**Background**

A firm rents out large radio-controlled cars and boats by the hour. Its customers are beginners, who drive into kerbs with the steering on full lock. The firm wants its own standard-size brushless digital servo, which its workshop can repair. It needs 2,000 a year.

**Goals**

- Stall torque 3.68 N m and speed 750 degrees per second at 14 V.
- Hold 4.5 kg steadily on a 20 mm arm in air at 40 °C.
- Take full-torque stalls several times an hour without lasting damage.
- 180 degrees of controlled travel. Linkages jam at 115 degrees from the middle, so the shaft must stop before that, even without a signal.
- Less than 1 degree of play at the shaft.
- Any gear can be changed in the workshop with hand tools.

**Constraints**

- The body drops into a tray cut-out of 41 x 20.5 mm; soft parts may bend to pass. Four rubber grommets sit in 4.4 mm holes on a 48 x 10 mm pattern.
- Room below the mounting face is 29 mm, above it 18 mm to the shaft's tip, and 8 mm beyond the end where the lead leaves.
- The shaft stands 10.1 mm from the middle of the hole pattern, toward the lead. Arms fit a 25-tooth spline of 5.9 mm with an M3 screw.
- Mass below 85 g without the lead.
- Supply 11.1 to 14 V on a two-way plug; receiver pulses of 2.7 to 5 V on a three-way plug.
- Splashes, wet sand and dust. No ingress class is asked for.
- Price to the firm: 150 euros.
- The maker is a precision engineering firm with milling, turning, gear cutting, heat treatment, grinding (bores from 3 mm up) and sheet-metal work. Its suppliers offer casting, moulding, printing, forging, plating, electronics assembly and catalogue parts.

---

**What the stall asks of the train**

The cut-out sets the width. A 20 mm body leaves room for a motor 17 mm across, and the catalogue has one 18 mm long: 1,850 rpm per volt, 2 ohm, Hall sensors. I limit it to 5 A. At 5.16 mN m per ampere, with 0.15 A lost to friction, it gives 25 mN m.

That fixes the ratio from both sides. For torque, with 76% for four greased meshes, I need at least 3.68 / (0.025 x 0.76) = 194. For speed, 14 V gives 25,900 rpm and the shaft needs 125 rpm, so at most 207. I take 201.4.

Three stages would be cheaper. The inside of the case is 17 mm wide, and the largest wheels that fit it, on 9-tooth pinions of module 0.3, 0.4 and 0.5, give about 6.1 x 4.6 x 3.6 = 101. So it is four: 9:47 and 13:47 at module 0.3, 9:36 at module 0.4 and 12:32 at module 0.5.

**Four stages in 40 mm**

The centre distances are 8.4, 9, 9 and 11 mm. In one row they need 37.4 mm, and from the output axis to the far end of the case there are only 30. I fold the train: gears 1 and 3 share a pin at X 0.9, and gear 2 stands at X 9.9.

That puts gear 2 almost over the motor shaft at X 9.3. I can't move it sideways, because a 14.4 mm wheel in a 17 mm well has 1.3 mm to give each way. So the deck grows a tower that bridges the motor pinion and carries gear 2's lower bush on its top. Wheel 2 becomes a hat over the tower, with 0.3 mm of air round it. The tower has a window for wheel 1 and a flat that lets it pass: gear 1 is lowered beside the tower, then slid 0.55 mm into mesh before its pin goes in.

**Teeth, pins and bearings**

At stall the last mesh carries 3.68 / 0.008 = 460 N. Over a 3.9 mm face at module 0.5 that is 236 MPa before the tooth-form factor, and I estimate 2,300 MPa on the flanks of the last two meshes. That rules out brass and through-hardened steel. All gears are 16MnCr5, turned, hobbed and case-hardened. Each compound gear is a pinion pressed into a separate wheel, since a hob can't run out against a wheel beside it.

Gears 1 and 3 run on a bought 2 mm needle roller. Their bores are too small for our grinder, so they are reamed before hardening, to 2.03 and 2.025 mm. Gear 2's wheel hangs below its bearings, where a loose bore would let it tilt. It gets two ground 2 mm journals of its own, in bronze bushes.

The roller, or centre pin, has 0.015 mm of play in its two steel bushes, and the cover keeps it down. Pressed in, it would lock gear 1 into the case. At stall the two meshes of gear 3 load it with 460 + 192 = 652 N. Over the 9.5 mm between the bushes that bends it to about 1,250 MPa; the hardened steel yields at about 2,000. The pin may creep round in its bushes. At 0.9 N m the upper one then bears 95 N on 4 mm², or 24 MPa, at no more than 0.035 m/s. That is slow enough for grease, but the wear needs a test.

The output gear runs on two 6 x 10 x 2.5 mm ball bearings. The upper one sits in the cover. The lower one sits inside the gear itself, on a hollow spigot of the deck, which saves its height. Its static rating is about 220 N. At stall the mesh puts 490 x 6.3 / 8.3 = 372 N on it, and the arm adds up to 100. The upper one can see nearly as much, 118 N from the mesh and 284 from the arm. A 13 mm bearing would leave 0.7 mm under the roots of the output wheel, so a bigger ball bearing won't do there, and the small one is a weak spot.

A hardened pin in the output wheel, at radius 5.6 mm, meets two shoulders in the cover at 100 degrees each way. At stall it pushes with 3.68 / 0.0055 = 669 N. Together with the mesh, that puts about 532 N on the lower bearing and 449 N on the upper. It meets the flat aluminium along a line less than 1.5 mm high, so the shoulders will dent a little before they bear it.

**A case that is frame, heat sink and seal**

Plastic would hold the bearing seats poorly and keep the heat in. Zinc die casting would turn 33 g of case into about 81 g and break the mass limit. Aluminium die casting needs three tools, and the bearing and bush seats would still be machined. At 2,000 a year and 150 euros I mill all three pieces from 6061-T6 and anodise them. The motor bore leaves 1.45 mm of side wall, or 1.05 mm behind the cooling grooves.

Each joint has a 0.5 mm O-ring squeezed to 0.4 mm. Another O-ring seals the shaft above the upper bearing. The case screws lie inside the seals, so they come with a sealing coat under the head. The four wires leave through a moulded NBR boot, with sealant between them.

**Knowing the angle, moving the current**

A magnet and chip would not wear, but they need a second board under the deck. The price decides for a servo potentiometer. Its shaft rises through the spigot and keys into the output gear. A laser-cut stainless retainer with a rubber cushion presses it against the deck.

The board lies under motor and sensor. The motor's eight pins are soldered straight into it, and three short wires rise to the sensor. The power stage faces down onto a silicone pad on the bottom cover. The board cuts the current back after 0.6 s of stall and from 70 °C, and stops the drive at 85 °C. No wire crosses a moving joint.

**Putting it together and opening it again**

The deck's bushes go in first, then the motor from below, with its screws from above. Sensor, retainer, board, boot and bottom cover follow. From above come gear 1, the centre pin, gear 2, the output gear at mid-travel, gear 3 and the top cover with its six screws. One 1.5 mm hex key opens both covers. Gears 3, 2 and output then lift out. Gear 1 is trapped by the tower until the centre pin is drawn, which fingers can do. The motor pinion comes as a spare on its motor, ready soldered to board, sensor and lead, with the boot in place.

**Check against the brief**

- Stall torque: to be tested. 0.025 x 201.4 x 0.76 = 3.83 N m, but the 76% is an estimate, and below 73% the target is missed.
- Speed: to be tested. 25,900 / 201.4 is 772 degrees per second; the motor's friction current takes 0.3 V of the 14 and leaves about 755, before the drag of the greased train. If that takes more than 0.05 A, the target is missed, and the ratio has to come down toward 194.
- 4.5 kg at 20 mm: this is 0.88 N m. Holding 0.9 N m takes 0.9 / 201.4 / 0.00516 = 0.87 A, or 1.5 W. On 0.006 m² of case at 12 W/m²K that is 21 K, so about 61 °C in 40 °C air, before the board's own heat. But a hot winding takes 1.8 W, and 30 mA of logic adds 0.4 W if the regulator is linear: that makes 71 °C, and the board cuts back from 70. The regulator must be a switching one, and the hold is then to be tested. Moving that load without pause takes about 3.4 W, and then the board will cut back.
- Repeated stalls: missed. Both bearings can see more than twice their static rating, so as drawn they are wear parts. Bought needle bearings are about 6 mm wide and the stop pin's hole leaves the lower one 3, so before release full rows of short rollers on hardened races must replace the balls, rated above 532 N below and 449 N above; their width and the shaft's end guidance have to be worked out, and may cost the 2 mm of height left. The model still has the balls. The flanks are close to their limit, and I estimate 1,250 MPa of bending in the centre pin. Stall life needs a test.
- Travel: met, 90 degrees each way. Stop: to be tested. The pin lands at 100 degrees, but how far the shoulders dent, and whether the pin's seat in the soft side of the wheel holds at stall and when hit at full speed, is open. At stall the seat's mouth bears about 1,000 MPa, at or above the soft steel's yield, so a thicker pin or a harder seat has to be worked out before release.
- Play: I estimate 0.7 to 0.8 degrees, of which the teeth give 0.27 and the centre pin's play in its deck bush 0.07. To be tested, also after wear.
- Gear changes: met for four of the five; the motor pinion is to be tried. Three gears lift out, and gear 1 follows when its pin is drawn by hand. The motor pinion is pressed on the shaft of a motor that is soldered to the board, so the whole ready-soldered spare goes in: dearer than a pinion, but a hex key and a screwdriver fit it. With the motor 4 mm out of its bore and turned a quarter, the board leaves the sensor's bay open. From its holes to the sensor's lugs it is then at most √(17² + 13² + 16²) = 27 mm, and the wires are 40 mm long. Whether they fold back into the bay without being pinched, a trial must show.
- Cut-out and room: the 40 x 20 mm body passes the 41 x 20.5 mm cut-out. It takes 25.9 of the 29 mm below the mounting face and 16 of the 18 mm above; the boot takes 5.5 of the 8 mm at the end. Met, but folding the boot through the cut-out and turning the lead in the 2.5 mm left beyond the boot are to be tried.
- Grommets, shaft position and spline: met as given, with 4.4 mm holes at 48 x 10 mm, the shaft 10.1 mm toward the lead, and 25 teeth on 5.9 mm with an M3 thread.
- Mass: met. The specified figure is 71 g; my sum of the pieces comes to 76 g, against 85 g.
- Supply and signal: the board's regulator and input buffer are meant for these voltages, but the model has only a bare board, so this isn't shown until the circuit is worked out. The two-way plug is a JST RCY, meant for 3 A steady, so its warming under peaks of 5 A is to be tested. At 11.1 V the 5 A still flows in a cold winding, which needs 10 V, but not above about 48 °C, and the speed falls to about 600 degrees per second.
- Splashes, wet sand and dust: to be tested.
- Price: not costed, which has to be done before release. The case without casting tools, the potentiometer and the catalogue motor and pins serve it; the races made for the output's rollers will add to it.

design.py (build123d, millimetres) builds the pieces and their assembly, and ends with product, the parts list, where each made piece names the folder of its shop programs. Its other words: bodies: what moves as one, the first standing still; joins: how the copies of a body hold; joints: a tree, each at 0 in the pose drawn; couples: gears, screws, belts and cables; cables: drawn only; order: each copy with the way it comes from, and how far; show: about six seconds of the product at work; stands: false if it is held, hung or bolted down; mounted: what a wall, door or bench holds; in_place: wound, tied or threaded where it sits; yearly: how many are made in a year; spec: the ratings, loads, sizes and flows of such a product; drives: what moves each axis; tools: tool points with their payload. Part 1 of 2:

FILE: design.py
"""Standard-size 12 V brushless servo, 37 kg cm. Case pieces are drawn in the servo's frame
X along the case with the lead at -X, Y across it, Z along the shaft from the underside."""

import math

from build123d import *


# Case outside
LENGTH, WIDTH, HEIGHT, CORNER_R = 40, 20, 37, 2
BOTTOM_SEAM, TOP_SEAM = 2.1, 29.8
EAR_SPAN, EAR_WIDTH, EAR_Z, EAR_T = 54.2, 18.5, 25.9, 2.3
EAR_TIP_R, EAR_BLEND_R = 2, 8
MOUNT_PITCH, MOUNT_D, MOUNT_MOUTH = (48, 10), 4.4, 2.8  # the standard servo's mounting pattern
GROOVES, GROOVE_Z, GROOVE_PITCH, GROOVE_W, GROOVE_DEPTH = 6, 6.7, 3.16, 1.6, 0.4
GROOVE_LONG_END, GROOVE_SHORT_END = -4.6, 14.8  # they change ends on the far side
GROOVE_RUNOUT_R = 3
TOP_CHAMFER = 0.55
BOSS_D, BOSS_H, BOSS_CHAMFER = 14, 1, 0.8
LEAD_IN, SMALL_LEAD_IN = 0.3, 0.2

# Case screws
SCREW_PITCH = (35, 15)
CORNER_RECESS_R, TOP_RECESS_Z, BOTTOM_RECESS_Z, SPOT_FACE = 2, 34.8, 1.3, 0.3
SIDE_SCREW_X, SIDE_SCREW_Y, SIDE_RECESS_R, SIDE_RECESS_Z = -3.1, 8, 1.8, 35.2
M2, M2_CLEAR, M16, M16_CLEAR, M3 = 2, 2.2, 1.6, 1.7, 3
PITCH = {M16: 0.35, M2: 0.4, M3: 0.5}
M2_HEAD_D, M16_HEAD_D, HEX_KEY = 3.8, 3, 1.5  # ISO 4762
LOW_HEAD_H = 1.5  # the bottom screws end flush with the underside
HEAD_FLUTES, HEAD_FLUTE, HEAD_KNURL = 36, 0.12, 0.65  # the knurl's share of the head's height
CORNER_SCREW_L, SIDE_SCREW_L, BOTTOM_SCREW_L, INNER_SCREW_L = 10, 14, 6, 4
CORNER_THREAD, SIDE_THREAD, BOTTOM_THREAD = 4.6, 3.6, 5.8  # depths

# Case joints: a rim on the middle case, a lip on each cover and an O-ring between them
RIM_T, LIP_PLAY, LEDGE_Z, SEAL_CORD = 0.45, 0.03, 28.4, 0.5
TOP_GLAND_W, TOP_GLAND_H = 0.4, 0.6  # squeezed sideways against the rim, so that 0.3 of wall parts it from the side screws
BOTTOM_GLAND_W, BOTTOM_GLAND_H = 0.6, 0.4  # squeezed by the screws
BOTTOM_LEDGE_Z = BOTTOM_SEAM + BOTTOM_GLAND_H
BOTTOM_FLOOR, BOTTOM_LIP_T, BOTTOM_LIP_Z = 0.8, 0.8, 2.8

# Gear train, 201.4 to 1: module, teeth of the pinion, teeth of the wheel, profile shift of the pinion
STAGES = [(0.3, 9, 47, 0.45), (0.3, 13, 47, 0.5), (0.4, 9, 36, 0.45), (0.5, 12, 32, 0.3)]
MOTOR_PINION, PINION_1, PINION_2, PINION_3 = [(m, z, x) for m, z, _, x in STAGES]
WHEEL_1, WHEEL_2, WHEEL_3, OUTPUT_WHEEL = [(m, z, -x) for m, _, z, x in STAGES]
CENTRES = [m * (a + b) / 2 for m, a, b, _ in STAGES]
PRESSURE_ANGLE, BACKLASH = 20, 0.012  # off each gear's teeth; with the play of the axles the output has about 0.7 degrees
TOPPING = 0.08  # off the diameter of the 9-tooth pinions, so that their tips keep a land
OUTPUT_X = -10.1
CENTRE_X = OUTPUT_X + CENTRES[3]
END_X = CENTRE_X + CENTRES[2]
MOTOR_X = CENTRE_X + CENTRES[0]

# Axles. Gears 1 and 3 run on the centre pin, which slides in its bushes and is trapped by the cover; it bends to 310 MPa at the rated torque and 1,250 at stall
AXLE_D, AXLE_PLAY, CENTRE_PIN_L = 2, 0.015, 13.8
PINION_1_BORE, PINION_3_BORE = 2.03, 2.025  # reamed, with room for what hardening moves; too small to grind
END_JOURNAL_L = 1.9  # gear 2 is overhung, and a bore in its pinion is too small to grind: it runs on two journals of its own in place of a pin
CENTRE_BUSH_D, CENTRE_BUSH_L, END_BUSH_D, BUSH_L = 4, 2.35, 3, 2
BUSH_PROUD, BUSH_PRESS = 0.15, 0.025
END_BUSH_CLOSURE = 0.02  # the thin bronze bushes are reamed over size, as pressing them in closes their bores
BUSH_SEAT, CENTRE_BUSH_SEAT = BUSH_L - BUSH_PROUD, CENTRE_BUSH_L - BUSH_PROUD

# Compound gears: each pinion's turned-down end is pressed into its wheel. At stall the last two meshes bear about 2,300 MPa on their flanks
END_FLOAT, SMALL_CHAMFER = 0.05, 0.1
WHEEL_1_T, WHEEL_1_BORE, PRESS_1, PINION_1_L = 0.9, 4.2, 0.02, 2.55
WHEEL_2_T, WHEEL_2_BORE, PRESS_2, PINION_2_L = 1.2, 4, 0.025, 4.7
HAT_D, HAT_H, HAT_BORE, HAT_CROWN = 10, 5.3, 8.4, 1.8
WHEEL_3_T, WHEEL_3_BORE, PRESS_3, PINION_3_L = 2.6, 6, 0.025, 6.8
MOTOR_PINION_L, MOTOR_PINION_BORE, MOTOR_PINION_SEAT, MOTOR_PINION_Z = 2.6, 1.49, 1.4, 23.1  # the press holds over 100 mN m, the motor gives 25

# Gear well and deck
WELL_R, DECK_Z, DECK_UNDER_Z = 8.5, 24.1, 22.1
PIN_BOSS_D, PIN_BOSS_Z = 5.8, 24.4
TOWER_D, TOWER_FLAT_X, TOWER_Z = 7.8, 7.75, 29.1
WINDOW_R, WINDOW_Z, WINDOW_H = 7.4, 24.4, 1.4
SPIGOT_FOOT_D, SPIGOT_FLAT, SPIGOT_L, SPIGOT_BORE = 7, 3.05, 2.4, 3.7
GEAR_1_Z = PIN_BOSS_Z + BUSH_PROUD + END_FLOAT
GEAR_3_Z = GEAR_1_Z + PINION_1_L + END_FLOAT
PINION_2_Z = TOWER_Z + BUSH_PROUD + END_FLOAT
WHEEL_2_Z = PINION_2_Z + HAT_CROWN - HAT_H
GEAR_3_TOP = GEAR_3_Z + PINION_3_L

# Output shaft
SPLINE_D, SPLINE_L, TIP_Z = 5.9, 3.9, 41.9  # the 25-tooth servo spline, with straight flanks
SPLINE_TEETH, SPLINE_ROOT_D, SPLINE_GAP_ANGLE, SPLINE_ROOT_LAND = 25, 5.4, 90, 0.1
SPLINE_CHAMFER, HORN_THREAD = 0.3, 5  # M3 for the arm's screw
CHIP_GROOVE_D, CHIP_GROOVE_W = 5.2, 0.4  # where the stroke of the spline's cutter ends, inside the boss
SEAL_CONE_D, SEAL_CONE_L = 5.7, 0.25  # 30 degrees, from under the shaft seal's bore up to the journal
BEARING_BORE, BEARING_D, BEARING_W = 6, 10, 2.5  # MR106: within its static rating up to about 1.6 N m, and beyond it in a stall
BEARING_RELIEF_D, BEARING_RELIEF = 8.4, 0.15
JOURNAL_D, SOCKET_D = BEARING_BORE - 0.01, BEARING_D - 0.01  # inner rings slide on (g6), outer rings are pressed in (N7)
OUTPUT_FLOAT = 0.1  # so that the cover's screws never load the balls
OUTPUT_Z, HUB_D, HUB_H, OUTPUT_WHEEL_T, COLLAR_D, COLLAR_FILLET = 25.9, 11.6, 1.3, 3.9, 6.8, 0.4
KEY_SLOT, KEY_SLOT_R, KEY_SLOT_DEPTH = (1.96, 4.5), 0.8, 2  # tight on the sensor's plastic key
STOP_PIN_D, STOP_PIN_KNURL_D, STOP_PIN_L, STOP_PIN_R, STOP_PIN_SEAT = 2, 2.06, 4, 5.6, 2.2
SOFT_X = -3.5  # the teeth beyond it never mesh: that side of the wheel, with the stop pin's hole, is left soft
TRAVEL, STOP_ANGLE = 90, 100  # each way from the middle

# Top cover inside
CEILING_Z, SHOULDER_Z, RELIEF_Z = 34.2, 31.4, 35.6
SHOULDER_X = OUTPUT_X + STOP_PIN_R * math.sin(math.radians(STOP_ANGLE - 90)) + STOP_PIN_D / 2
WHEEL_3_ROOM_R, BEARING_ROOM_R, POCKET_CORNER_R = 7.6, 5.5, 1.1
RELIEF_R, RELIEF_X, COVER_BOSS_D = 5.8, (CENTRE_X + 0.7, 11.2), 5.8
SHAFT_SEAL_CORD, SHAFT_GLAND_D, SHAFT_GLAND_Z, SHAFT_HOLE_D = 0.6, 7, 37.5, 6.2

# Motor, sensor and board
MOTOR_D, MOTOR_L, MOTOR_SHAFT_D, MOTOR_SHAFT_L = 17, 18, 1.5, 2.4
MOTOR_HOLES, MOTOR_THREAD = [(1, -6), (1, 6)], 3  # off the diameter, so that the motor screws on one way round only
ROTOR_D, ROTOR_L, MOTOR_END_T = 8, 11, 3.4
PILOT_D, PILOT_H, PILOT_PLAY, PILOT_SEAT, PINION_ROOM_D, PINION_ROOM_Z = 6, 0.6, 0.04, 0.8, 4.4, 26.1
BAY_R, BAY_X, CHANNEL_W, BAY_CORNER_R = 8.55, 10, 15.4, 2.6
POT_W, POT_H, POT_CORNER_R, POT_SLOT_W = 11, 4, 1.5, 11.1
POT_SHAFT_D, POT_KEY_W, POT_KEY_L, POT_KEY_Z = 3.5, 2, 2, 28.4
POT_LUG_X, POT_LUG_PITCH, POT_LUG = 4.2, 2.5, (0.3, 1, 2)
POT_Z = DECK_UNDER_Z - POT_H
RETAINER_T, RETAINER_W, RETAINER_L, RETAINER_SCREW_Y = 0.8, 6, 17, 7
CUSHION_D, CUSHION_TOP_D, CUSHION_T, CUSHION_SQUEEZE = 5, 4.2, 1, 0.2  # presses the sensor against the deck, so that it can't rock in its slot
RETAINER_SEAT_Z = POT_Z - CUSHION_T + CUSHION_SQUEEZE
BOARD_Z, BOARD_T, BOARD_R, BOARD_END_X, BOARD_CORNER_R = 2.9, 0.8, 8.3, -14.9, 1
PHASE_PIN_D, PHASE_HOLE_D, HALL_PIN_D, SIGNAL_HOLE_D, POWER_HOLE_D, MOTOR_PIN_L = 0.8, 1, 0.5, 0.7, 1.1, 1.7
PHASE_PINS = [(5.5, 4 * k) for k in (-1, 0, 1)]  # from the motor's axis
HALL_PINS = [(-6, 1.5 * k) for k in (-2, -1, 0, 1, 2)]
POT_HOLES = [(-1.2, 1.6 * k) for k in (-1, 0, 1)]
LEAD_HOLES = {"signal": (-4.4, 4), "plus": (-4.4, 1.4), "signal ground": (-4.4, -1.4), "minus": (-4.4, -4)}
PAD_T, PAD_PLAY = 1.5, 0.2

# Boot and lead
BOOT_Z = 4.4
FLANGE, FLANGE_R, FLANGE_T, FLANGE_OFF, FLANGE_DROP = (7.8, 5.6), 0.9, 1.4, 0.5, 0.5
SLEEVE_ROOT, SLEEVE_END, SLEEVE_L = (5.8, 4.4), (5, 4.1), 3.6
NOTCH_W, NOTCH_Z, NECK_SQUEEZE, INNER_FLANGE_W, INNER_FLANGE_T = 5.6, 6.3, 0.25, 7.4, 0.9
WIRE_D, POT_WIRE_D = 1.5, 0.8  # the sensor's wires
WIRE_SIDE = WIRE_D * math.sin(math.radians(60))
WIRES = {"signal": (WIRE_SIDE, 0), "plus": (0, -WIRE_D / 2), "signal ground": (0, WIRE_D / 2), "minus": (-WIRE_SIDE, 0)}
SEALANT_L = 2.8
SIGNAL_PLUG, SIGNAL_PITCH = (14, 7.9, 2.6), 2.54  # JR
POWER_PLUG, POWER_PITCH = (19, 7.4, 4), 2.5  # JST RCY

ON_FLOOR = (Align.CENTER, Align.CENTER, Align.MIN)
CORNERS = [(i * SCREW_PITCH[0] / 2, j * SCREW_PITCH[1] / 2) for i in (-1, 1) for j in (-1, 1)]
SIDE_SCREWS = [(SIDE_SCREW_X, j * SIDE_SCREW_Y) for j in (-1, 1)]
MOTOR_SCREWS = [(MOTOR_X + x, y) for x, y in MOTOR_HOLES]
RETAINER_SCREWS = [(OUTPUT_X, j * RETAINER_SCREW_Y) for j in (-1, 1)]
DECK_SEATS = [(CENTRE_X, PIN_BOSS_Z, CENTRE_BUSH_D), (END_X, TOWER_Z, END_BUSH_D)]  # x, mouth, diameter
COVER_SEATS = [(CENTRE_X, CENTRE_BUSH_SEAT, CENTRE_BUSH_D), (END_X, BUSH_SEAT, END_BUSH_D)]  # x, depth, diameter
MOUNT_HOLES = [(i * MOUNT_PITCH[0] / 2, j * MOUNT_PITCH[1] / 2) for i in (-1, 1) for j in (-1, 1)]


def level(z):
    return Plane.XY.offset(z)


def raise_sketch(sketch, z0, z1, mode=Mode.ADD):
    """Adds or cuts a sketch between two heights of the part that is being built."""
    extrude(level(z0) * sketch, amount=z1 - z0, dir=(0, 0, 1), mode=mode)


def cut(sketch, z0, z1):
    raise_sketch(sketch, z0, z1, Mode.SUBTRACT)


def discs(points, d):
    with BuildSketch() as sketch:
        with Locations(*points):
            Circle(d / 2)
    return sketch.sketch


def near(shapes, *points):
    return [min(shapes, key=lambda s: (s.center() - Vector(p)).length) for p in points]


def section(points):
    """A half section in the XZ plane, from (diameter, z) corners."""
    with BuildSketch(Plane.XZ) as sketch:
        with BuildLine():
            Polyline([(d / 2, z) for d, z in points], close=True)
        make_face()
    return sketch.sketch


def countersink(x, y, z, d, size, way):
    """A 45 degree lead-in at the mouth of a hole that goes from z in the direction way (1 or -1)."""
    cone = section([(0, z), (d + 2 * size, z), (d, z + way * size), (0, z + way * size)])
    return Pos(x, y) * Solid.revolve(cone.face(), 360, Axis.Z)


# ---------------------------------------------------------------- case outlines

def case_outline(inset=0):
    with BuildSketch() as sketch:
        RectangleRounded(LENGTH - 2 * inset, WIDTH - 2 * inset, CORNER_R - inset)
    return sketch.sketch


def oval(x0, x1, r):
    with BuildSketch() as sketch:
        with Locations(((x0 + x1) / 2, 0)):
            SlotCenterToCenter(x1 - x0, 2 * r)
    return sketch.sketch


def well_outline():
    return oval(OUTPUT_X, -OUTPUT_X, WELL_R)


def bay_outline(inset=0):
    return oval(-BAY_X, BAY_X, BAY_R - inset)


def ear_outline():
    """Both ears with the case between them; their sides blend into the case's corners."""
    with BuildSketch() as sketch:
        add(case_outline())
        RectangleRounded(EAR_SPAN, EAR_WIDTH, EAR_TIP_R)
        fillet(sketch.vertices().filter_by(lambda v: abs(v.X) < LENGTH / 2 and abs(v.Y) < WIDTH / 2 - 0.1), EAR_BLEND_R)
    return sketch.sketch


def mount_slots():
    with BuildSketch() as sketch:
        with Locations(*MOUNT_HOLES):
            Circle(MOUNT_D / 2)
        with GridLocations(EAR_SPAN, MOUNT_PITCH[1], 2, 2):
            Rectangle(EAR_SPAN - MOUNT_PITCH[0], MOUNT_MOUTH)
    return sketch.sketch


def groove_ring():
    """One cooling groove round each end of the case; it runs out on the sides with the cutter's radius."""
    runout = math.sqrt(GROOVE_RUNOUT_R ** 2 - (GROOVE_RUNOUT_R - GROOVE_DEPTH) ** 2)
    with BuildSketch() as panel:
        with Locations(((GROOVE_LONG_END + GROOVE_SHORT_END) / 2, WIDTH / 2)):
            Rectangle(GROOVE_SHORT_END - GROOVE_LONG_END + 2 * runout, 4 * GROOVE_DEPTH)
        cutter_y = WIDTH / 2 - GROOVE_DEPTH + GROOVE_RUNOUT_R
        with Locations((GROOVE_LONG_END - runout, cutter_y), (GROOVE_SHORT_END + runout, cutter_y)):
            Circle(GROOVE_RUNOUT_R, mode=Mode.SUBTRACT)
    with BuildSketch() as sketch:
        add(case_outline(-GROOVE_DEPTH))
        add(case_outline(GROOVE_DEPTH), mode=Mode.SUBTRACT)
        with PolarLocations(0, 2):
            add(panel.sketch, mode=Mode.SUBTRACT)
    return sketch.sketch


def bays(waist):
    """The sensor's bay and the motor's bore, joined by a channel."""
    with BuildSketch() as sketch:
        with Locations((-BAY_X, 0), (MOTOR_X, 0)):
            Circle(BAY_R)
        Rectangle(2 * BAY_X, waist)
    return sketch.sketch


def sensor_slot():
    """The top of the motor's bore, and the slot that keeps the sensor from turning."""
    with BuildSketch() as sketch:
        add(bay_outline(LEAD_IN))
        Rectangle(LENGTH, POT_SLOT_W, mode=Mode.INTERSECT)
        with Locations((MOTOR_X + LENGTH / 2, 0)):
            Rectangle(LENGTH, WIDTH, mode=Mode.SUBTRACT)
        fillet(sketch.vertices().filter_by(lambda v: v.X < 0 and abs(v.Y) > 1), BAY_CORNER_R)
        with Locations((MOTOR_X, 0)):
            Circle(BAY_R)
    return sketch.sketch


def flatted(x, d, flat_x):
    """A round boss on the centre line, with a flat that lets gear 1 pass."""
    with BuildSketch() as sketch:
        with Locations((x, 0)):
            Circle(d / 2)
        with Locations((flat_x + math.copysign(d / 2, flat_x - x), 0)):
            Rectangle(d, d, mode=Mode.SUBTRACT)
    return sketch.sketch


def tower_outline():
    return flatted(END_X, TOWER_D, TOWER_FLAT_X)


def spigot_foot_outline():
    return flatted(OUTPUT_X, SPIGOT_FOOT_D, OUTPUT_X + SPIGOT_FLAT)


def recessed_outline(sides):
    """The case's outline less the recesses for the screw heads."""
    with BuildSketch() as sketch:
        add(case_outline())
        with GridLocations(SCREW_PITCH[0] + 2 * CORNER_RECESS_R, SCREW_PITCH[1] + 2 * CORNER_RECESS_R, 2, 2):
            RectangleRounded(4 * CORNER_RECESS_R, 4 * CORNER_RECESS_R, CORNER_RECESS_R, mode=Mode.SUBTRACT)
        if sides:
            with Locations((SIDE_SCREW_X, WIDTH / 2), (SIDE_SCREW_X, -WIDTH / 2)):
                SlotCenterToCenter(WIDTH - 2 * SIDE_SCREW_Y, 2 * SIDE_RECESS_R, rotation=90, mode=Mode.SUBTRACT)
    return sketch.sketch


def upper_pocket():
    """The cover's pocket above the output wheel. The two lands left in it stop the stop pin."""
    with BuildSketch() as sketch:
        add(well_outline())
        with Locations(((SHOULDER_X + CENTRE_X + WHEEL_3_ROOM_R / 4) / 2, 0)):
            Rectangle(CENTRE_X + WHEEL_3_ROOM_R / 4 - SHOULDER_X, WIDTH, mode=Mode.SUBTRACT)
        with Locations((OUTPUT_X, 0)):
            Circle(BEARING_ROOM_R)
        with Locations((CENTRE_X, 0)):
            Circle(WHEEL_3_ROOM_R)
        fillet(near(sketch.vertices(), (SHOULDER_X, WELL_R), (SHOULDER_X, -WELL_R)), POCKET_CORNER_R)
        fillet(near(sketch.vertices(), (CENTRE_X + 2, WELL_R), (CENTRE_X + 2, -WELL_R)), POCKET_CORNER_R)
    return sketch.sketch


def roof_relief():
    with BuildSketch() as sketch:
        add(oval(*RELIEF_X, RELIEF_R))
        add(discs([(CENTRE_X, 0), (END_X, 0)], COVER_BOSS_D), mode=Mode.SUBTRACT)
    return sketch.sketch


def bottom_lip_outline():
    """The bottom cover's lip, cut back where the boot lies."""
    with BuildSketch() as sketch:
        add(bay_outline(LIP_PLAY))
        with Locations((BOARD_END_X - LENGTH / 2, 0)):
            Rectangle(LENGTH, WIDTH, mode=Mode.SUBTRACT)
    return sketch.sketch


# ---------------------------------------------------------------- case

def make_middle_case():
    with BuildPart() as case:
        raise_sketch(case_outline(), BOTTOM_SEAM, TOP_SEAM)
        raise_sketch(ear_outline(), EAR_Z, EAR_Z + EAR_T)
        cut(mount_slots(), EAR_Z, EAR_Z + EAR_T)
        ring = groove_ring()
        for k in range(GROOVES):
            cut(ring, GROOVE_Z + k * GROOVE_PITCH, GROOVE_Z + k * GROOVE_PITCH + GROOVE_W)
        # gear well, with the tower for gear 2, the boss for the centre pin and the bearing's spigot
        cut(case_outline(RIM_T), LEDGE_Z, TOP_SEAM)
        chamfer(case.faces().sort_by(Axis.Z)[-1].inner_wires()[0].edges(), SMALL_LEAD_IN)  # leads the cover's seal and lip in
        cut(well_outline(), DECK_Z, LEDGE_Z)
        raise_sketch(tower_outline(), DECK_Z, TOWER_Z)
        cut(discs([(CENTRE_X, 0)], 2 * WINDOW_R), WINDOW_Z, WINDOW_Z + WINDOW_H)
        raise_sketch(discs([(CENTRE_X, 0)], PIN_BOSS_D), DECK_Z, PIN_BOSS_Z)
        raise_sketch(spigot_foot_outline(), DECK_Z, OUTPUT_Z)
        raise_sketch(discs([(OUTPUT_X, 0)], JOURNAL_D), OUTPUT_Z, OUTPUT_Z + SPIGOT_L)
        chamfer(near(case.faces(), (OUTPUT_X, 0, OUTPUT_Z + SPIGOT_L))[0].edges(), LEAD_IN)
        for x, z, d in DECK_SEATS:
            cut(discs([(x, 0)], d), z - BUSH_SEAT, z)
            add(countersink(x, 0, z, d, SMALL_LEAD_IN, -1), mode=Mode.SUBTRACT)
        cut(discs([(OUTPUT_X, 0)], SPIGOT_BORE), DECK_UNDER_Z, TOP_SEAM)
        # from below: seal rebate, board bay, motor bore, sensor slot, their pilots, and the boot's notch
        cut(case_outline(RIM_T), BOTTOM_SEAM, BOTTOM_LEDGE_Z)
        cut(bay_outline(), BOTTOM_LEDGE_Z, BOARD_Z + BOARD_T)
        cut(bays(CHANNEL_W), BOARD_Z + BOARD_T, RETAINER_SEAT_Z)
        cut(sensor_slot(), RETAINER_SEAT_Z, DECK_UNDER_Z)
        cut(discs([(OUTPUT_X, 0), (MOTOR_X, 0)], PILOT_D), DECK_UNDER_Z, DECK_UNDER_Z + PILOT_SEAT)
        cut(discs([(MOTOR_X, 0)], PINION_ROOM_D), DECK_UNDER_Z, PINION_ROOM_Z)
        with Locations((-LENGTH / 2, 0, BOTTOM_SEAM)):
            Box(LENGTH / 4, NOTCH_W, NOTCH_Z - BOTTOM_SEAM, align=ON_FLOOR, mode=Mode.SUBTRACT)
        # screw holes
        cut(discs(CORNERS, M2), LEDGE_Z - CORNER_THREAD, LEDGE_Z)
        cut(discs(CORNERS, M2), BOTTOM_LEDGE_Z, BOTTOM_LEDGE_Z + BOTTOM_THREAD)
        cut(discs(SIDE_SCREWS, M16_CLEAR), DECK_Z, LEDGE_Z)
        cut(discs(SIDE_SCREWS, M16), DECK_Z - SIDE_THREAD, DECK_Z)
        cut(discs(MOTOR_SCREWS, M16_CLEAR), DECK_UNDER_Z, DECK_Z)
        cut(discs(RETAINER_SCREWS, M16), RETAINER_SEAT_Z, DECK_Z)
    return case.part


def make_top_cover():
    seat_z = CEILING_Z + BEARING_W
    with BuildPart() as cover:
        raise_sketch(case_outline(), TOP_SEAM, TOP_RECESS_Z)
        raise_sketch(recessed_outline(False), TOP_RECESS_Z, SIDE_RECESS_Z)
        raise_sketch(recessed_outline(True), SIDE_RECESS_Z, HEIGHT)
        chamfer(cover.edges().group_by(Axis.Z)[-1], TOP_CHAMFER)
        raise_sketch(discs([(OUTPUT_X, 0)], BOSS_D), HEIGHT, HEIGHT + BOSS_H)
        chamfer(cover.edges().group_by(Axis.Z)[-1], BOSS_CHAMFER)
        # lip, with the rebate for the case seal
        raise_sketch(case_outline(RIM_T + LIP_PLAY), LEDGE_Z + TOP_GLAND_H, TOP_SEAM)
        raise_sketch(case_outline(RIM_T + TOP_GLAND_W), LEDGE_Z, LEDGE_Z + TOP_GLAND_H)
        # gear pocket
        cut(well_outline(), LEDGE_Z, SHOULDER_Z)
        cut(upper_pocket(), SHOULDER_Z, CEILING_Z)
        cut(roof_relief(), CEILING_Z, RELIEF_Z)
        for x, depth, d in COVER_SEATS:
            cut(discs([(x, 0)], d), CEILING_Z, CEILING_Z + depth)
            add(countersink(x, 0, CEILING_Z, d, SMALL_LEAD_IN, 1), mode=Mode.SUBTRACT)
        # bearing seat, relief for the inner ring, gland for the shaft seal, shaft hole
        for d, z in ((SOCKET_D, seat_z), (BEARING_RELIEF_D, seat_z + BEARING_RELIEF), (SHAFT_GLAND_D, SHAFT_GLAND_Z), (SHAFT_HOLE_D, HEIGHT + BOSS_H)):
            cut(discs([(OUTPUT_X, 0)], d), CEILING_Z, z)
        add(countersink(OUTPUT_X, 0, CEILING_Z, SOCKET_D, LEAD_IN, 1), mode=Mode.SUBTRACT)
        cut(discs(CORNERS, M2_CLEAR), LEDGE_Z, HEIGHT)
        cut(discs(SIDE_SCREWS, M16_CLEAR), LEDGE_Z, HEIGHT)
        cut(discs(CORNERS, 2 * CORNER_RECESS_R), TOP_RECESS_Z - SPOT_FACE, TOP_RECESS_Z)
    return cover.part


def make_bottom_cover():
    with BuildPart() as cover:
        raise_sketch(recessed_outline(False), 0, BOTTOM_RECESS_Z)
        raise_sketch(case_outline(), BOTTOM_RECESS_Z, BOTTOM_SEAM)
        raise_sketch(case_outline(RIM_T + BOTTOM_GLAND_W), BOTTOM_SEAM, BOTTOM_LEDGE_Z)  # the seal lies round this land
        raise_sketch(bottom_lip_outline(), BOTTOM_LEDGE_Z, BOTTOM_LIP_Z)  # locates the cover, and stays clear of the board
        cut(bay_outline(BOTTOM_LIP_T), BOTTOM_FLOOR, BOTTOM_LIP_Z)
        cut(discs(CORNERS, M2_CLEAR), 0, BOTTOM_LIP_Z)
        cut(discs(CORNERS, 2 * CORNER_RECESS_R), BOTTOM_RECESS_Z, BOTTOM_RECESS_Z + SPOT_FACE)
    return cover.part


# ---------------------------------------------------------------- gears

def tip_d(gear):
    module, teeth, shift = gear
    return module * (teeth + 2 + 2 * shift) - (TOPPING if teeth < 10 else 0)


def tooth_gaps(gear):
    """The gaps of an involute gear that has a tooth on +X."""
    module, teeth, shift = gear
    alpha = math.radians(PRESSURE_ANGLE)
    pitch_r = module * teeth / 2
    base_r, root_r, out_r = pitch_r * math.cos(alpha), pitch_r + module * (shift - 1.25), tip_d(gear) / 2 + module / 20
    tooth = module * (math.pi / 2 + 2 * shift * math.tan(alpha)) - BACKLASH

    def flank(r, side):
        roll = math.acos(min(base_r / r, 1))
        half_gap = math.pi / teeth - tooth / (2 * pitch_r) - (math.tan(alpha) - alpha) + (math.tan(roll) - roll)
        return r * math.cos(half_gap), side * r * math.sin(half_gap)

    foot_r = root_r + 0.2 * module
    radii = [foot_r + (out_r - foot_r) * k / 5 for k in range(6)]
    with BuildSketch() as gap:
        with BuildLine():
            for side in (-1, 1):
                Spline([flank(r, side) for r in radii])
            ThreePointArc(flank(foot_r, -1), (root_r, 0), flank(foot_r, 1))
            ThreePointArc(flank(out_r, -1), (out_r + module / 20, 0), flank(out_r, 1))
        make_face()
    with BuildSketch() as gaps:
        with PolarLocations(0, teeth, start_angle=180 / teeth):
            add(gap.sketch)
    return gaps.sketch


def pinion_section(gear, length, bore, stub, wheel_t):
    """Blank of a pinion: its end is turned down to a stub that goes into the wheel, up to the shoulder. The pin enters at the other end."""
    c, lead = SMALL_CHAMFER, SMALL_LEAD_IN
    return [(bore, 0), (stub - 2 * c, 0), (stub, c), (stub, wheel_t), (tip_d(gear), wheel_t), (tip_d(gear), length), (bore + 2 * lead, length), (bore, length - lead)]


def toothed(gear, blank, face):
    with BuildPart() as part:
        revolve(section(blank), Axis.Z)
        cut(tooth_gaps(gear), 0, face)
    return part.part


def flat_blank(gear, bore, thickness):
    """The pinion enters from +Z."""
    lead = SMALL_LEAD_IN
    return [(bore, 0), (tip_d(gear), 0), (tip_d(gear), thickness), (bore + 2 * lead, thickness), (bore, thickness - lead)]


def make_motor_pinion():
    """Its soft skirt is pressed onto the shaft, down to the bore's floor; the hardened teeth above stand on solid steel."""
    tip, length, bore, seat, c = tip_d(MOTOR_PINION), MOTOR_PINION_L, MOTOR_PINION_BORE, MOTOR_PINION_SEAT, SMALL_CHAMFER
    return toothed(MOTOR_PINION, [(0, seat), (bore, seat), (bore, c), (bore + 2 * c, 0), (tip, 0), (tip, length), (0, length)], length)


def make_wheel_1():
    return toothed(WHEEL_1, flat_blank(WHEEL_1, WHEEL_1_BORE, WHEEL_1_T), WHEEL_1_T)


def make_pinion_1():
    return toothed(PINION_1, pinion_section(PINION_1, PINION_1_L, PINION_1_BORE, WHEEL_1_BORE + PRESS_1, WHEEL_1_T), PINION_1_L)


def make_wheel_2():
    """Hat-shaped: it covers the tower that bridges the motor pinion."""
    room, lead = HAT_H - HAT_CROWN, SMALL_LEAD_IN
    blank = [(HAT_BORE, LEAD_IN), (HAT_BORE + 2 * LEAD_IN, 0), (tip_d(WHEEL_2), 0), (tip_d(WHEEL_2), WHEEL_2_T), (HAT_D, WHEEL_2_T), (HAT_D, HAT_H - LEAD_IN),
             (HAT_D - 2 * LEAD_IN, HAT_H), (WHEEL_2_BORE + 2 * lead, HAT_H), (WHEEL_2_BORE, HAT_H - lead), (WHEEL_2_BORE, room), (HAT_BORE, room)]
    return toothed(WHEEL_2, blank, WHEEL_2_T)


def make_pinion_2():
    """Cut on its own shaft, with a journal at each end."""
    tip, stub, length, c, lead = tip_d(PINION_2), WHEEL_2_BORE + PRESS_2, PINION_2_L, SMALL_CHAMFER, SMALL_LEAD_IN
    low, high = -END_JOURNAL_L, length + END_JOURNAL_L
    blank = [(0, low), (AXLE_D - 2 * lead, low), (AXLE_D, low + lead), (AXLE_D, 0), (stub - 2 * c, 0), (stub, c), (stub, HAT_CROWN), (tip, HAT_CROWN),
             (tip, length), (AXLE_D, length), (AXLE_D, high - lead), (AXLE_D - 2 * lead, high), (0, high)]
    return toothed(PINION_2, blank, length)


def make_wheel_3():
    return toothed(WHEEL_3, flat_blank(WHEEL_3, WHEEL_3_BORE, WHEEL_3_T), WHEEL_3_T)


def make_pinion_3():
    return toothed(PINION_3, pinion_section(PINION_3, PINION_3_L, PINION_3_BORE, WHEEL_3_BORE + PRESS_3, WHEEL_3_T), PINION_3_L)


OUTPUT_L, WHEEL_TOP, COLLAR_TOP = TIP_Z - OUTPUT_Z, HUB_H + OUTPUT_WHEEL_T, CEILING_Z - OUTPUT_FLOAT - OUTPUT_Z
SPLINE_FOOT, SOCKET_Z = OUTPUT_L - SPLINE_L, BEARING_W + BEARING_RELIEF
JOURNAL_TOP = SPLINE_FOOT - CHIP_GROOVE_W - SEAL_CONE_L


def key_slot():
    with BuildSketch() as sketch:
        RectangleRounded(*KEY_SLOT, KEY_SLOT_R)
    return sketch.sketch


def spline_gap():
    """The corners of the gap on +X, from one flank round to the other; it ends outside the teeth."""
    root, land, out = SPLINE_ROOT_D / 2, SPLINE_ROOT_LAND / 2, SPLINE_D / 2 + 0.05
    mouth = land + (out - root) * math.tan(math.radians(SPLINE_GAP_ANGLE / 2))
    return [(out, mouth), (root, land), (root, -land), (out, -mouth)]


def make_output_gear():
    wheel_d, c, mouth = tip_d(OUTPUT_WHEEL), SPLINE_CHAMFER, SMALL_CHAMFER
    with BuildPart() as gear:
        revolve(section([
            (0, SOCKET_Z), (BEARING_RELIEF_D, SOCKET_Z), (BEARING_RELIEF_D, BEARING_W), (SOCKET_D, BEARING_W), (SOCKET_D, LEAD_IN),
            (SOCKET_D + 2 * LEAD_IN, 0), (HUB_D, 0), (HUB_D, HUB_H), (wheel_d, HUB_H), (wheel_d, WHEEL_TOP), (COLLAR_D, WHEEL_TOP),
            (COLLAR_D, COLLAR_TOP), (JOURNAL_D, COLLAR_TOP), (JOURNAL_D, JOURNAL_TOP), (SEAL_CONE_D, JOURNAL_TOP + SEAL_CONE_L),
            (CHIP_GROOVE_D, JOURNAL_TOP + SEAL_CONE_L), (CHIP_GROOVE_D, SPLINE_FOOT), (SPLINE_D, SPLINE_FOOT),
            (SPLINE_D, OUTPUT_L - c), (SPLINE_D - 2 * c, OUTPUT_L), (M3 + 2 * mouth, OUTPUT_L), (M3, OUTPUT_L - mouth),
            (M3, OUTPUT_L - HORN_THREAD), (0, OUTPUT_L - HORN_THREAD)]), Axis.Z)
        fillet(gear.edges().filter_by(GeomType.CIRCLE).filter_by_position(Axis.Z, WHEEL_TOP - c, WHEEL_TOP + c).sort_by(SortBy.RADIUS)[0], COLLAR_FILLET)
        cut(tooth_gaps(OUTPUT_WHEEL), HUB_H, WHEEL_TOP)
        with BuildSketch(level(SPLINE_FOOT)):
            with PolarLocations(0, SPLINE_TEETH):
                Polygon(*spline_gap(), align=None)
        extrude(amount=SPLINE_L, mode=Mode.SUBTRACT)
        cut(key_slot(), SOCKET_Z, SOCKET_Z + KEY_SLOT_DEPTH)
        chamfer(near(gear.faces(), (0, 0, SOCKET_Z))[0].inner_wires()[0].edges(), SMALL_LEAD_IN)
        cut(discs([(-STOP_PIN_R, 0)], STOP_PIN_D), WHEEL_TOP - STOP_PIN_SEAT, WHEEL_TOP)
        add(countersink(-STOP_PIN_R, 0, WHEEL_TOP, STOP_PIN_D, SMALL_CHAMFER, -1), mode=Mode.SUBTRACT)
    return gear.part


def bush(seat_d, bore, length):
    """It goes into its seat by the end at z = 0; the axle enters at the other."""
    d, c = seat_d + BUSH_PRESS, SMALL_LEAD_IN
    with BuildPart() as part:
        revolve(section([(bore, 0), (d - 2 * c, 0), (d, c), (d, length), (bore + 2 * c, length), (bore, length - c)]), Axis.Z)
    return part.part


DECK_BUSH = (CENTRE_BUSH_D, AXLE_D + AXLE_PLAY, BUSH_L)
CENTRE_BUSH = (CENTRE_BUSH_D, AXLE_D + AXLE_PLAY, CENTRE_BUSH_L)
END_BUSH = (END_BUSH_D, AXLE_D + AXLE_PLAY + END_BUSH_CLOSURE, BUSH_L)


def make_deck_bush():
    return bush(*DECK_BUSH)


def make_centre_bush():
    return bush(*CENTRE_BUSH)


def make_end_bush():
    return bush(*END_BUSH)


# ---------------------------------------------------------------- electrics, boot and pad

def retainer_outline():
    with BuildSketch() as sketch:
        SlotOverall(RETAINER_L, RETAINER_W, rotation=90)
        add(discs([(0, -RETAINER_SCREW_Y), (0, RETAINER_SCREW_Y)], M16_CLEAR), mode=Mode.SUBTRACT)
    return sketch.sketch


def make_sensor_retainer():
    with BuildPart() as retainer:
        extrude(retainer_outline(), amount=RETAINER_T)
    return retainer.part


def board_outline():
    with BuildSketch() as sketch:
        add(oval(-BAY_X, BAY_X, BOARD_R))
        with Locations((BOARD_END_X - LENGTH / 2, 0)):
            Rectangle(LENGTH, WIDTH, mode=Mode.SUBTRACT)
        fillet(sketch.vertices().group_by(Axis.X)[0], BOARD_CORNER_R)
    return sketch.sketch


def make_control_board():
    with BuildPart() as board:
        extrude(board_outline(), amount=BOARD_T)
        cut(discs([(MOTOR_X + x, y) for x, y in PHASE_PINS], PHASE_HOLE_D), 0, BOARD_T)
        cut(discs([(MOTOR_X + x, y) for x, y in HALL_PINS] + POT_HOLES, SIGNAL_HOLE_D), 0, BOARD_T)
        cut(discs(LEAD_HOLES.values(), POWER_HOLE_D), 0, BOARD_T)
    return board.part


def make_heat_pad():
    with BuildPart() as pad:
        extrude(bay_outline(BOTTOM_LIP_T + PAD_PLAY), amount=PAD_T)
    return pad.part


def wire_bundle():
    """The four wires bundled in a diamond, across X."""
    with BuildSketch() as sketch:
        with Locations(*WIRES.values()):
            Circle(WIRE_D / 2 + 0.02)
        Circle(WIRE_D * 0.75)
    return sketch.sketch


def make_lead_sealant():
    """Squirted into the boot's neck, it shuts the gaps between the wires and bonds them there."""
    with BuildPart() as sealant:
        with BuildSketch(Plane.YZ):
            add(wire_bundle())
            add(discs(WIRES.values(), WIRE_D - 0.04), mode=Mode.SUBTRACT)
        extrude(amount=SEALANT_L)
    return sealant.part


def make_cable_boot():
    """Origin: where the lead's axis meets the case's end face."""
    floor, roof = BOTTOM_LEDGE_Z - BOOT_Z - NECK_SQUEEZE, NOTCH_Z - BOOT_Z + NECK_SQUEEZE
    bay_x, neck_w = LENGTH / 2 - BAY_X, NOTCH_W + 2 * NECK_SQUEEZE
    with BuildPart() as boot:
        with BuildSketch(Plane.YZ.offset(-FLANGE_OFF)):
            with Locations((0, -FLANGE_DROP)):
                RectangleRounded(*FLANGE, FLANGE_R)
        extrude(amount=-FLANGE_T)
        fillet(boot.faces().filter_by(Plane.YZ).edges(), 0.3)
        for x, (width, height) in ((FLANGE_OFF + FLANGE_T, SLEEVE_ROOT), (FLANGE_OFF + FLANGE_T + SLEEVE_L, SLEEVE_END)):
            with BuildSketch(Plane.YZ.offset(-x)):
                SlotOverall(width, height)
        loft()
        fillet(boot.faces().sort_by(Axis.X)[0].edges(), 0.3)
        # the bottom cover squeezes the neck in its notch, which grips the wires; the inner flange lies against the bay's round wall
        with BuildSketch(level(floor)):
            with Locations((bay_x, 0)):
                Circle(BAY_R)
            with Locations((bay_x - BAY_R, 0)):
                Rectangle(2 * (INNER_FLANGE_T + 0.5), INNER_FLANGE_W, mode=Mode.INTERSECT)
            with Locations((-FLANGE_OFF, 0)):
                Rectangle(FLANGE_OFF + bay_x - BAY_R + INNER_FLANGE_T, neck_w, align=(Align.MIN, Align.CENTER))
        extrude(amount=roof - floor)
        with Locations((-FLANGE_OFF, 0, floor)):
            Box(FLANGE_OFF + RIM_T, neck_w, BOTTOM_GLAND_H, align=(Align.MIN, Align.CENTER, Align.MAX))  # closes the gap in the rim
        extrude(Plane.YZ * wire_bundle(), amount=LENGTH / 4, both=True, mode=Mode.SUBTRACT)
    return boot.part


# ---------------------------------------------------------------- bought parts

def make_motor():
    """Can, stator and Hall sensors. Origin: the middle of the front face."""
    with BuildPart() as motor:
        raise_sketch(discs([(0, 0)], MOTOR_D), -MOTOR_L, 0)
        chamfer(motor.edges().filter_by(GeomType.CIRCLE), LEAD_IN)
        raise_sketch(discs([(0, 0)], PILOT_D - PILOT_PLAY), 0, PILOT_H)
        cut(discs([(0, 0)], ROTOR_D + 0.6), -MOTOR_END_T - ROTOR_L - 0.4, -MOTOR_END_T)
        cut(discs([(0, 0)], MOTOR_SHAFT_D + 0.04), -MOTOR_L, PILOT_H)  # the shaft's far end lies open
        cut(discs(MOTOR_HOLES, M16), -MOTOR_THREAD, 0)
        raise_sketch(discs(PHASE_PINS, PHASE_PIN_D), -MOTOR_L - MOTOR_PIN_L, -MOTOR_L)
        raise_sketch(discs(HALL_PINS, HALL_PIN_D), -MOTOR_L - MOTOR_PIN_L, -MOTOR_L)
    return motor.part


def make_motor_rotor():
    with BuildPart() as rotor:
        raise_sketch(discs([(0, 0)], MOTOR_SHAFT_D), -MOTOR_L + 0.2, MOTOR_SHAFT_L)
        chamfer(rotor.edges().group_by(Axis.Z)[-1], SMALL_CHAMFER)
        raise_sketch(discs([(0, 0)], ROTOR_D), -MOTOR_END_T - ROTOR_L - 0.2, -MOTOR_END_T - 0.2)
    return rotor.part


def make_potentiometer():
    """Origin: the middle of its underside."""
    with BuildPart() as pot:
        with BuildSketch():
            RectangleRounded(POT_W, POT_W, POT_CORNER_R)
        extrude(amount=POT_H)
        raise_sketch(discs([(0, 0)], PILOT_D - PILOT_PLAY), POT_H, POT_H + PILOT_H)
        cut(discs([(0, 0)], POT_SHAFT_D + 0.06), 1, POT_H + PILOT_H)
        cut(discs([(0, 0)], POT_W - 2), 1, 2.2)
        with Locations(*[(POT_LUG_X, k * POT_LUG_PITCH, -POT_LUG[2]) for k in (-1, 0, 1)]):
            Box(*POT_LUG, align=ON_FLOOR)
    return pot.part


def make_potentiometer_shaft():
    key_z = POT_KEY_Z - POT_Z
    with BuildPart() as shaft:
        raise_sketch(discs([(0, 0)], POT_W - 2.6), 1.1, 2.1)  # wiper carrier
        raise_sketch(discs([(0, 0)], POT_SHAFT_D), 2.1, key_z)
        with BuildSketch(level(key_z)):
            Circle(POT_SHAFT_D / 2)
            Rectangle(POT_KEY_W, POT_SHAFT_D, mode=Mode.INTERSECT)
        extrude(amount=POT_KEY_L)
        chamfer(shaft.edges().group_by(Axis.Z)[-1], LEAD_IN)
    return shaft.part


BALL_D, BALL_CIRCLE, BALLS, RING_T = 1.2, 8, 12, 0.6


def make_bearing_outer():
    """Outer ring with the balls."""
    with BuildPart() as ring:
        raise_sketch(discs([(0, 0)], BEARING_D), 0, BEARING_W)
        chamfer(ring.edges().filter_by(GeomType.CIRCLE), SMALL_CHAMFER)
        cut(discs([(0, 0)], BEARING_D - 2 * RING_T), 0, BEARING_W)
        with Locations((0, 0, BEARING_W / 2)), PolarLocations(BALL_CIRCLE / 2, BALLS, start_angle=180 / BALLS):
            Sphere(BALL_D / 2, rotation=(0, 90, 0))
    return ring.part


def make_bearing_inner():
    with BuildPart() as ring:
        raise_sketch(discs([(0, 0)], BEARING_BORE + 2 * RING_T), 0, BEARING_W)
        cut(discs([(0, 0)], BEARING_BORE), 0, BEARING_W)
        with Locations((0, 0, BEARING_W / 2)):
            Torus(BALL_CIRCLE / 2, BALL_D / 2 + 0.02, mode=Mode.SUBTRACT)
    return ring.part


def make_case_seal():
    """Stretched round a cover's land, inside the rim."""
    path = case_outline(RIM_T + SEAL_CORD / 2).wire()
    with BuildPart() as seal:
        with BuildSketch(Plane(path @ 0, z_dir=path % 0)):
            Circle(SEAL_CORD / 2)
        sweep(path=path)
    return seal.part


def make_shaft_seal():
    with BuildPart() as seal:
        Torus((BEARING_BORE + SHAFT_GLAND_D) / 4, SHAFT_SEAL_CORD / 2)
    return seal.part


def make_sensor_cushion():
    """Origin: its self-adhesive face."""
    with BuildPart() as cushion:
        revolve(section([(0, 0), (CUSHION_D, 0), (CUSHION_TOP_D, -CUSHION_T), (0, -CUSHION_T)]), Axis.Z)
    return cushion.part


def dowel(d, length):
    with BuildPart() as pin:
        Cylinder(d / 2, length, align=ON_FLOOR)
        chamfer(pin.edges().filter_by(GeomType.CIRCLE), d / 10)
    return pin.part


def make_stop_pin():
    """Its knurled half bites into a drilled hole in the soft side of the output wheel."""
    d, knurl, c = STOP_PIN_D, STOP_PIN_KNURL_D, STOP_PIN_D / 10
    with BuildPart() as pin:
        revolve(section([(0, 0), (d - 2 * c, 0), (knurl, c), (knurl, STOP_PIN_L / 2), (d, STOP_PIN_L / 2), (d, STOP_PIN_L - c),
                         (d - 2 * c, STOP_PIN_L), (0, STOP_PIN_L)]), Axis.Z)
    return pin.part


def socket_screw(d, length, head_d, head_h, knurled=False):
    with BuildPart() as screw:
        revolve(section([(0, -length), (0.76 * d, -length), (d, 0.12 * d - length), (d, 0), (head_d, 0), (head_d, head_h), (0, head_h)]), Axis.Z)
        fillet(screw.edges().group_by(Axis.Z)[-1], d / 7)
        with BuildSketch(level(head_h)):
            RegularPolygon(HEX_KEY / 2, 6, major_radius=False)
        extrude(amount=-0.55 * head_h, mode=Mode.SUBTRACT)
        if knurled:
            with BuildSketch():
                with PolarLocations(head_d / 2, HEAD_FLUTES):
                    Rectangle(HEAD_FLUTE, HEAD_FLUTE, rotation=45)
            extrude(amount=HEAD_KNURL * head_h, mode=Mode.SUBTRACT)
    return screw.part


def pan_screw(d, length, head_d, head_h):
    with BuildPart() as screw:
        revolve(section([(0, -length), (0.76 * d, -length), (d, 0.12 * d - length), (d, 0), (head_d, 0), (head_d, head_h), (0, head_h)]), Axis.Z)
        fillet(screw.edges().group_by(Axis.Z)[-1], head_h / 2)
        with BuildSketch(level(head_h)):
            Rectangle(d, d / 4)
            Rectangle(d / 4, d)
        extrude(amount=-0.6 * head_h, mode=Mode.SUBTRACT)
    return screw.part


def plug(size, pitch, ways):
    """A housing that lies on the floor; its wires enter at x = 0 and it points along +X."""
    length, width, height = size
    with BuildPart() as housing:
        Box(*size, align=(Align.MIN, Align.CENTER, Align.MIN))
        chamfer(housing.edges().filter_by(Axis.X).group_by(Axis.Z)[-1], height / 5)  # keys the plug
        with BuildSketch(Plane.YZ.offset(length)):
            with Locations((0, height / 2)), GridLocations(pitch, 0, ways, 1):
                Rectangle(1, 1)
        extrude(amount=-length / 2, mode=Mode.SUBTRACT)
    return housing.part



LAY = Pos(0, 0, WIDTH / 2) * Rot(90, 0, 0)
SHAFT_AXIS = [0, -1, 0]
SIGNAL_PLUG_AT, POWER_PLUG_AT = Pos(-48, 46, 0), Pos(-52, 57, 0)


def place(x, y, z, turn=0, flip=False):
    return LAY * Pos(x, y, z) * Rot(0, 0, turn) * Rot(180 * flip, 0, 0)


def point(x, y, z):
    return [x, -z, y + WIDTH / 2]


def way(x, y, z):
    return [x, -z, y]


def meshing(gear):
    """The turn that brings a gap to the gear's -X side."""
    return 0 if gear[1] % 2 else 180 / gear[1]

if __name__ == "__main__":
    end_bush, case_seal = make_end_bush(), make_case_seal()
    bearing_outer, bearing_inner = make_bearing_outer(), make_bearing_inner()
    corner_screw = socket_screw(M2, CORNER_SCREW_L, M2_HEAD_D, M2, knurled=True)
    bottom_screw = socket_screw(M2, BOTTOM_SCREW_L, M2_HEAD_D, LOW_HEAD_H, knurled=True)
    side_screw, retainer_screw = (socket_screw(M16, length, M16_HEAD_D, M16) for length in (SIDE_SCREW_L, INNER_SCREW_L))
    motor_screw = pan_screw(M16, INNER_SCREW_L, 3.2, 1.3)
    assembly = Compound(children=[
        LAY * make_middle_case(),  # Middle case-1
        LAY * make_top_cover(),  # Top cover-1
        LAY * make_bottom_cover(),  # Bottom cover-1
        place(OUTPUT_X, 0, OUTPUT_Z) * make_output_gear(),  # Output gear-1
        place(OUTPUT_X - STOP_PIN_R, 0, OUTPUT_Z + WHEEL_TOP - STOP_PIN_SEAT) * make_stop_pin(),  # Stop pin-1
        place(CENTRE_X, 0, GEAR_3_TOP, meshing(PINION_3), flip=True) * make_pinion_3(),  # Third pinion-1
        place(CENTRE_X, 0, GEAR_3_TOP, flip=True) * make_wheel_3(),  # Third wheel-1
        place(END_X, 0, PINION_2_Z, meshing(PINION_2)) * make_pinion_2(),  # Second pinion-1
        place(END_X, 0, WHEEL_2_Z, meshing(WHEEL_2)) * make_wheel_2(),  # Second wheel-1
        place(CENTRE_X, 0, GEAR_1_Z) * make_pinion_1(),  # First pinion-1
        place(CENTRE_X, 0, GEAR_1_Z) * make_wheel_1(),  # First wheel-1
        place(MOTOR_X, 0, MOTOR_PINION_Z, meshing(MOTOR_PINION)) * make_motor_pinion(),  # Motor pinion-1
        place(MOTOR_X, 0, DECK_UNDER_Z) * make_motor(),  # Motor-1
        place(MOTOR_X, 0, DECK_UNDER_Z) * make_motor_rotor(),  # Motor rotor-1
        place(CENTRE_X, 0, PIN_BOSS_Z - BUSH_SEAT) * dowel(AXLE_D, CENTRE_PIN_L),  # Centre pin-1
        place(CENTRE_X, 0, PIN_BOSS_Z - BUSH_SEAT) * make_deck_bush(),  # Deck bush-1
        place(CENTRE_X, 0, CEILING_Z + CENTRE_BUSH_SEAT, flip=True) * make_centre_bush(),  # Centre bush-1
        place(END_X, 0, TOWER_Z - BUSH_SEAT) * end_bush,  # End bush-1
        place(END_X, 0, CEILING_Z + BUSH_SEAT, flip=True) * end_bush,  # End bush-2
        *[place(OUTPUT_X, 0, z) * bearing_outer for z in (OUTPUT_Z, CEILING_Z)],  # Bearing outer ring
        *[place(OUTPUT_X, 0, z) * bearing_inner for z in (OUTPUT_Z, CEILING_Z)],  # Bearing inner ring
        place(OUTPUT_X, 0, POT_Z) * make_potentiometer(),  # Potentiometer-1
        place(OUTPUT_X, 0, POT_Z) * make_potentiometer_shaft(),  # Potentiometer shaft-1
        place(OUTPUT_X, 0, RETAINER_SEAT_Z - RETAINER_T) * make_sensor_retainer(),  # Sensor retainer-1
        place(OUTPUT_X, 0, RETAINER_SEAT_Z, flip=True) * make_sensor_cushion(),  # Sensor cushion-1
        place(0, 0, BOARD_Z) * make_control_board(),  # Control board-1
        place(0, 0, BOTTOM_FLOOR) * make_heat_pad(),  # Heat pad-1
        place(-LENGTH / 2, 0, BOOT_Z) * make_cable_boot(),  # Cable boot-1
        place(-LENGTH / 2, 0, BOOT_Z) * make_lead_sealant(),  # Lead sealant-1
        *[place(0, 0, z) * case_seal for z in (BOTTOM_SEAM + BOTTOM_GLAND_H / 2, LEDGE_Z + TOP_GLAND_H / 2)],  # Case seal
        place(OUTPUT_X, 0, SHAFT_GLAND_Z - SHAFT_SEAL_CORD / 2) * make_shaft_seal(),  # Shaft seal-1
        *[place(x, y, TOP_RECESS_Z - SPOT_FACE) * corner_screw for x, y in CORNERS],  # Corner screw
        *[place(x, y, SIDE_RECESS_Z) * side_screw for x, y in SIDE_SCREWS],  # Side screw
        *[place(x, y, BOTTOM_RECESS_Z + SPOT_FACE, flip=True) * bottom_screw for x, y in CORNERS],  # Bottom screw
        *[place(x, y, DECK_Z) * motor_screw for x, y in MOTOR_SCREWS],  # Motor screw
        *[place(x, y, RETAINER_SEAT_Z - RETAINER_T, flip=True) * retainer_screw for x, y in RETAINER_SCREWS],  # Retainer screw
        SIGNAL_PLUG_AT * plug(SIGNAL_PLUG, SIGNAL_PITCH, 3),  # Signal plug-1
        POWER_PLUG_AT * plug(POWER_PLUG, POWER_PITCH, 2),  # Power plug-1
    ])


# ---------------------------------------------------------------- product

def made(folder, material, finish):
    return {"folder": folder, "material": material, "finish": finish}


def thread(male, d, start, end):
    return {"male": male, "d": d, "pitch": PITCH[d], "from": list(start), "to": list(end)}


def copies(name, count):
    return [f"{name}-{k + 1}" for k in range(count)]


def hinge(name, body, x, z):
    return {"name": name, "type": "hinge", "on": "frame", "moves": body, "at": point(x, 0, z), "axis": SHAFT_AXIS}


def mesh(stage, follows, drive, between):
    return {"follows": follows, "drive": drive, "ratio": -STAGES[stage][2] / STAGES[stage][1], "between": between}


def from_above(*names, travel=20):
    return {"put": list(names), "from": way(0, 0, 1), "travel": travel}


def from_below(*names, travel=30):
    return {"put": list(names), "from": way(0, 0, -1), "travel": travel}


def group(name, first, *steps):
    return {"group": name, "steps": [{"put": first}, *steps]}


def lead_wire(name, finish, plug_at, plug_size, contact):
    (hole_x, hole_y), (y, z) = LEAD_HOLES[name], WIRES[name]
    mouth, slope = -LENGTH / 2 - FLANGE_OFF - FLANGE_T - SLEEVE_L, math.radians(55)
    end = list((plug_at * Pos(0, contact, plug_size[2] / 2)).position)
    through = [
        (point(hole_x, hole_y, BOARD_Z + BOARD_T), way(0, 0, 1)),
        (point(-9.2, (hole_y + 2 * y) / 3, 9 + z), way(-1, 0, 0)),
        (point(-13.6 - z * math.sin(slope), y, 6.7 + z * math.cos(slope)), way(-math.cos(slope), 0, -math.sin(slope))),
        (point(-18, y, BOOT_Z + z), way(-1, 0, 0)),
        (point(mouth, y, BOOT_Z + z), way(-1, 0, 0)),
        (point(-34, y + 1.3, BOOT_Z + z - 1.2), way(-1, 0.05, -0.15)),
        ([-143, 20 - z, 4 + y], [-1, 0.3, 0]),
        ([-158 - z, 38, 4 + y], [0, 1, 0]),
        (end, [1, 0, 0])]
    return {"d": WIRE_D, "finish": finish, "through": [["frame", *stop] for stop in through]}


def sensor_wire(k, finish):
    """With a loop in the sensor's bay, long enough to solder it while the board hangs outside the case."""
    loop_x, loop_z, r = OUTPUT_X - 1.4, 12.4, 5.6 - k
    through = [
        (point(OUTPUT_X + POT_LUG_X, (1 - k) * POT_LUG_PITCH, POT_Z - POT_LUG[2]), way(0, 0, -1)),
        (point(loop_x, r, loop_z), way(-1, 0, 0)),
        (point(loop_x - r, 0, loop_z), way(0, -1, 0)),
        (point(loop_x, -r, loop_z), way(1, 0, 0)),
        (point(-4.5, 1 - r, loop_z - 0.8), way(1, 0.3, -0.4)),
        (point(*POT_HOLES[k], BOARD_Z + BOARD_T), way(0, 0, -1))]
    return {"d": POT_WIRE_D, "finish": finish, "through": [["frame", *stop] for stop in through]}


ALUMINIUM, GEAR_STEEL, ANODISED = "aluminium 6061-T6", "case-hardening steel 16MnCr5", "#24252c anodised"
BUSH_STEEL, BRONZE = "alloy steel 42CrMo4", "phosphor bronze"  # steel as sold where the pin stands, bronze where a journal runs
VOLTS, WINDING_OHMS, MOST_AMPS = 14, 2, 5
MOTOR = f"brushless servo motor 17 x 18, {VOLTS} V, 1850 KV, {WINDING_OHMS} ohm, Hall sensors"
POT = "servo potentiometer 11 mm, 5k linear, 220 degrees"
BEARING = "ball bearing MR106 6 x 10 x 2.5, open"
GEAR_1_SLIDE = CENTRE_X - (OUTPUT_X + SPIGOT_FLAT + TOWER_FLAT_X) / 2
STALL_TORQUE, ARM_R = 3.68, 20

product = {
    "name": "Brushless digital servo, 12 V, 37 kg cm",
    "yearly": 2000,
    "pieces": {
        "Middle case": made("middle_case", ALUMINIUM, ANODISED),
        "Top cover": made("top_cover", ALUMINIUM, ANODISED),
        "Bottom cover": made("bottom_cover", ALUMINIUM, ANODISED),
        "Output gear": made("output_gear", GEAR_STEEL, "nickel"),
        "Third pinion": made("third_pinion", GEAR_STEEL, "steel"),
        "Third wheel": made("third_wheel", GEAR_STEEL, "steel"),
        "Second pinion": made("second_pinion", GEAR_STEEL, "steel"),
        "Second wheel": made("second_wheel", GEAR_STEEL, "steel"),
        "First pinion": made("first_pinion", GEAR_STEEL, "steel"),
        "First wheel": made("first_wheel", GEAR_STEEL, "steel"),
        "Motor pinion": made("motor_pinion", GEAR_STEEL, "steel"),
        "Deck bush": made("deck_bush", BUSH_STEEL, "steel"),
        "Centre bush": made("centre_bush", BUSH_STEEL, "steel"),
        "End bush": made("end_bush", BRONZE, "bronze"),
        "Sensor retainer": made("sensor_retainer", "stainless steel 304", "stainless steel"),
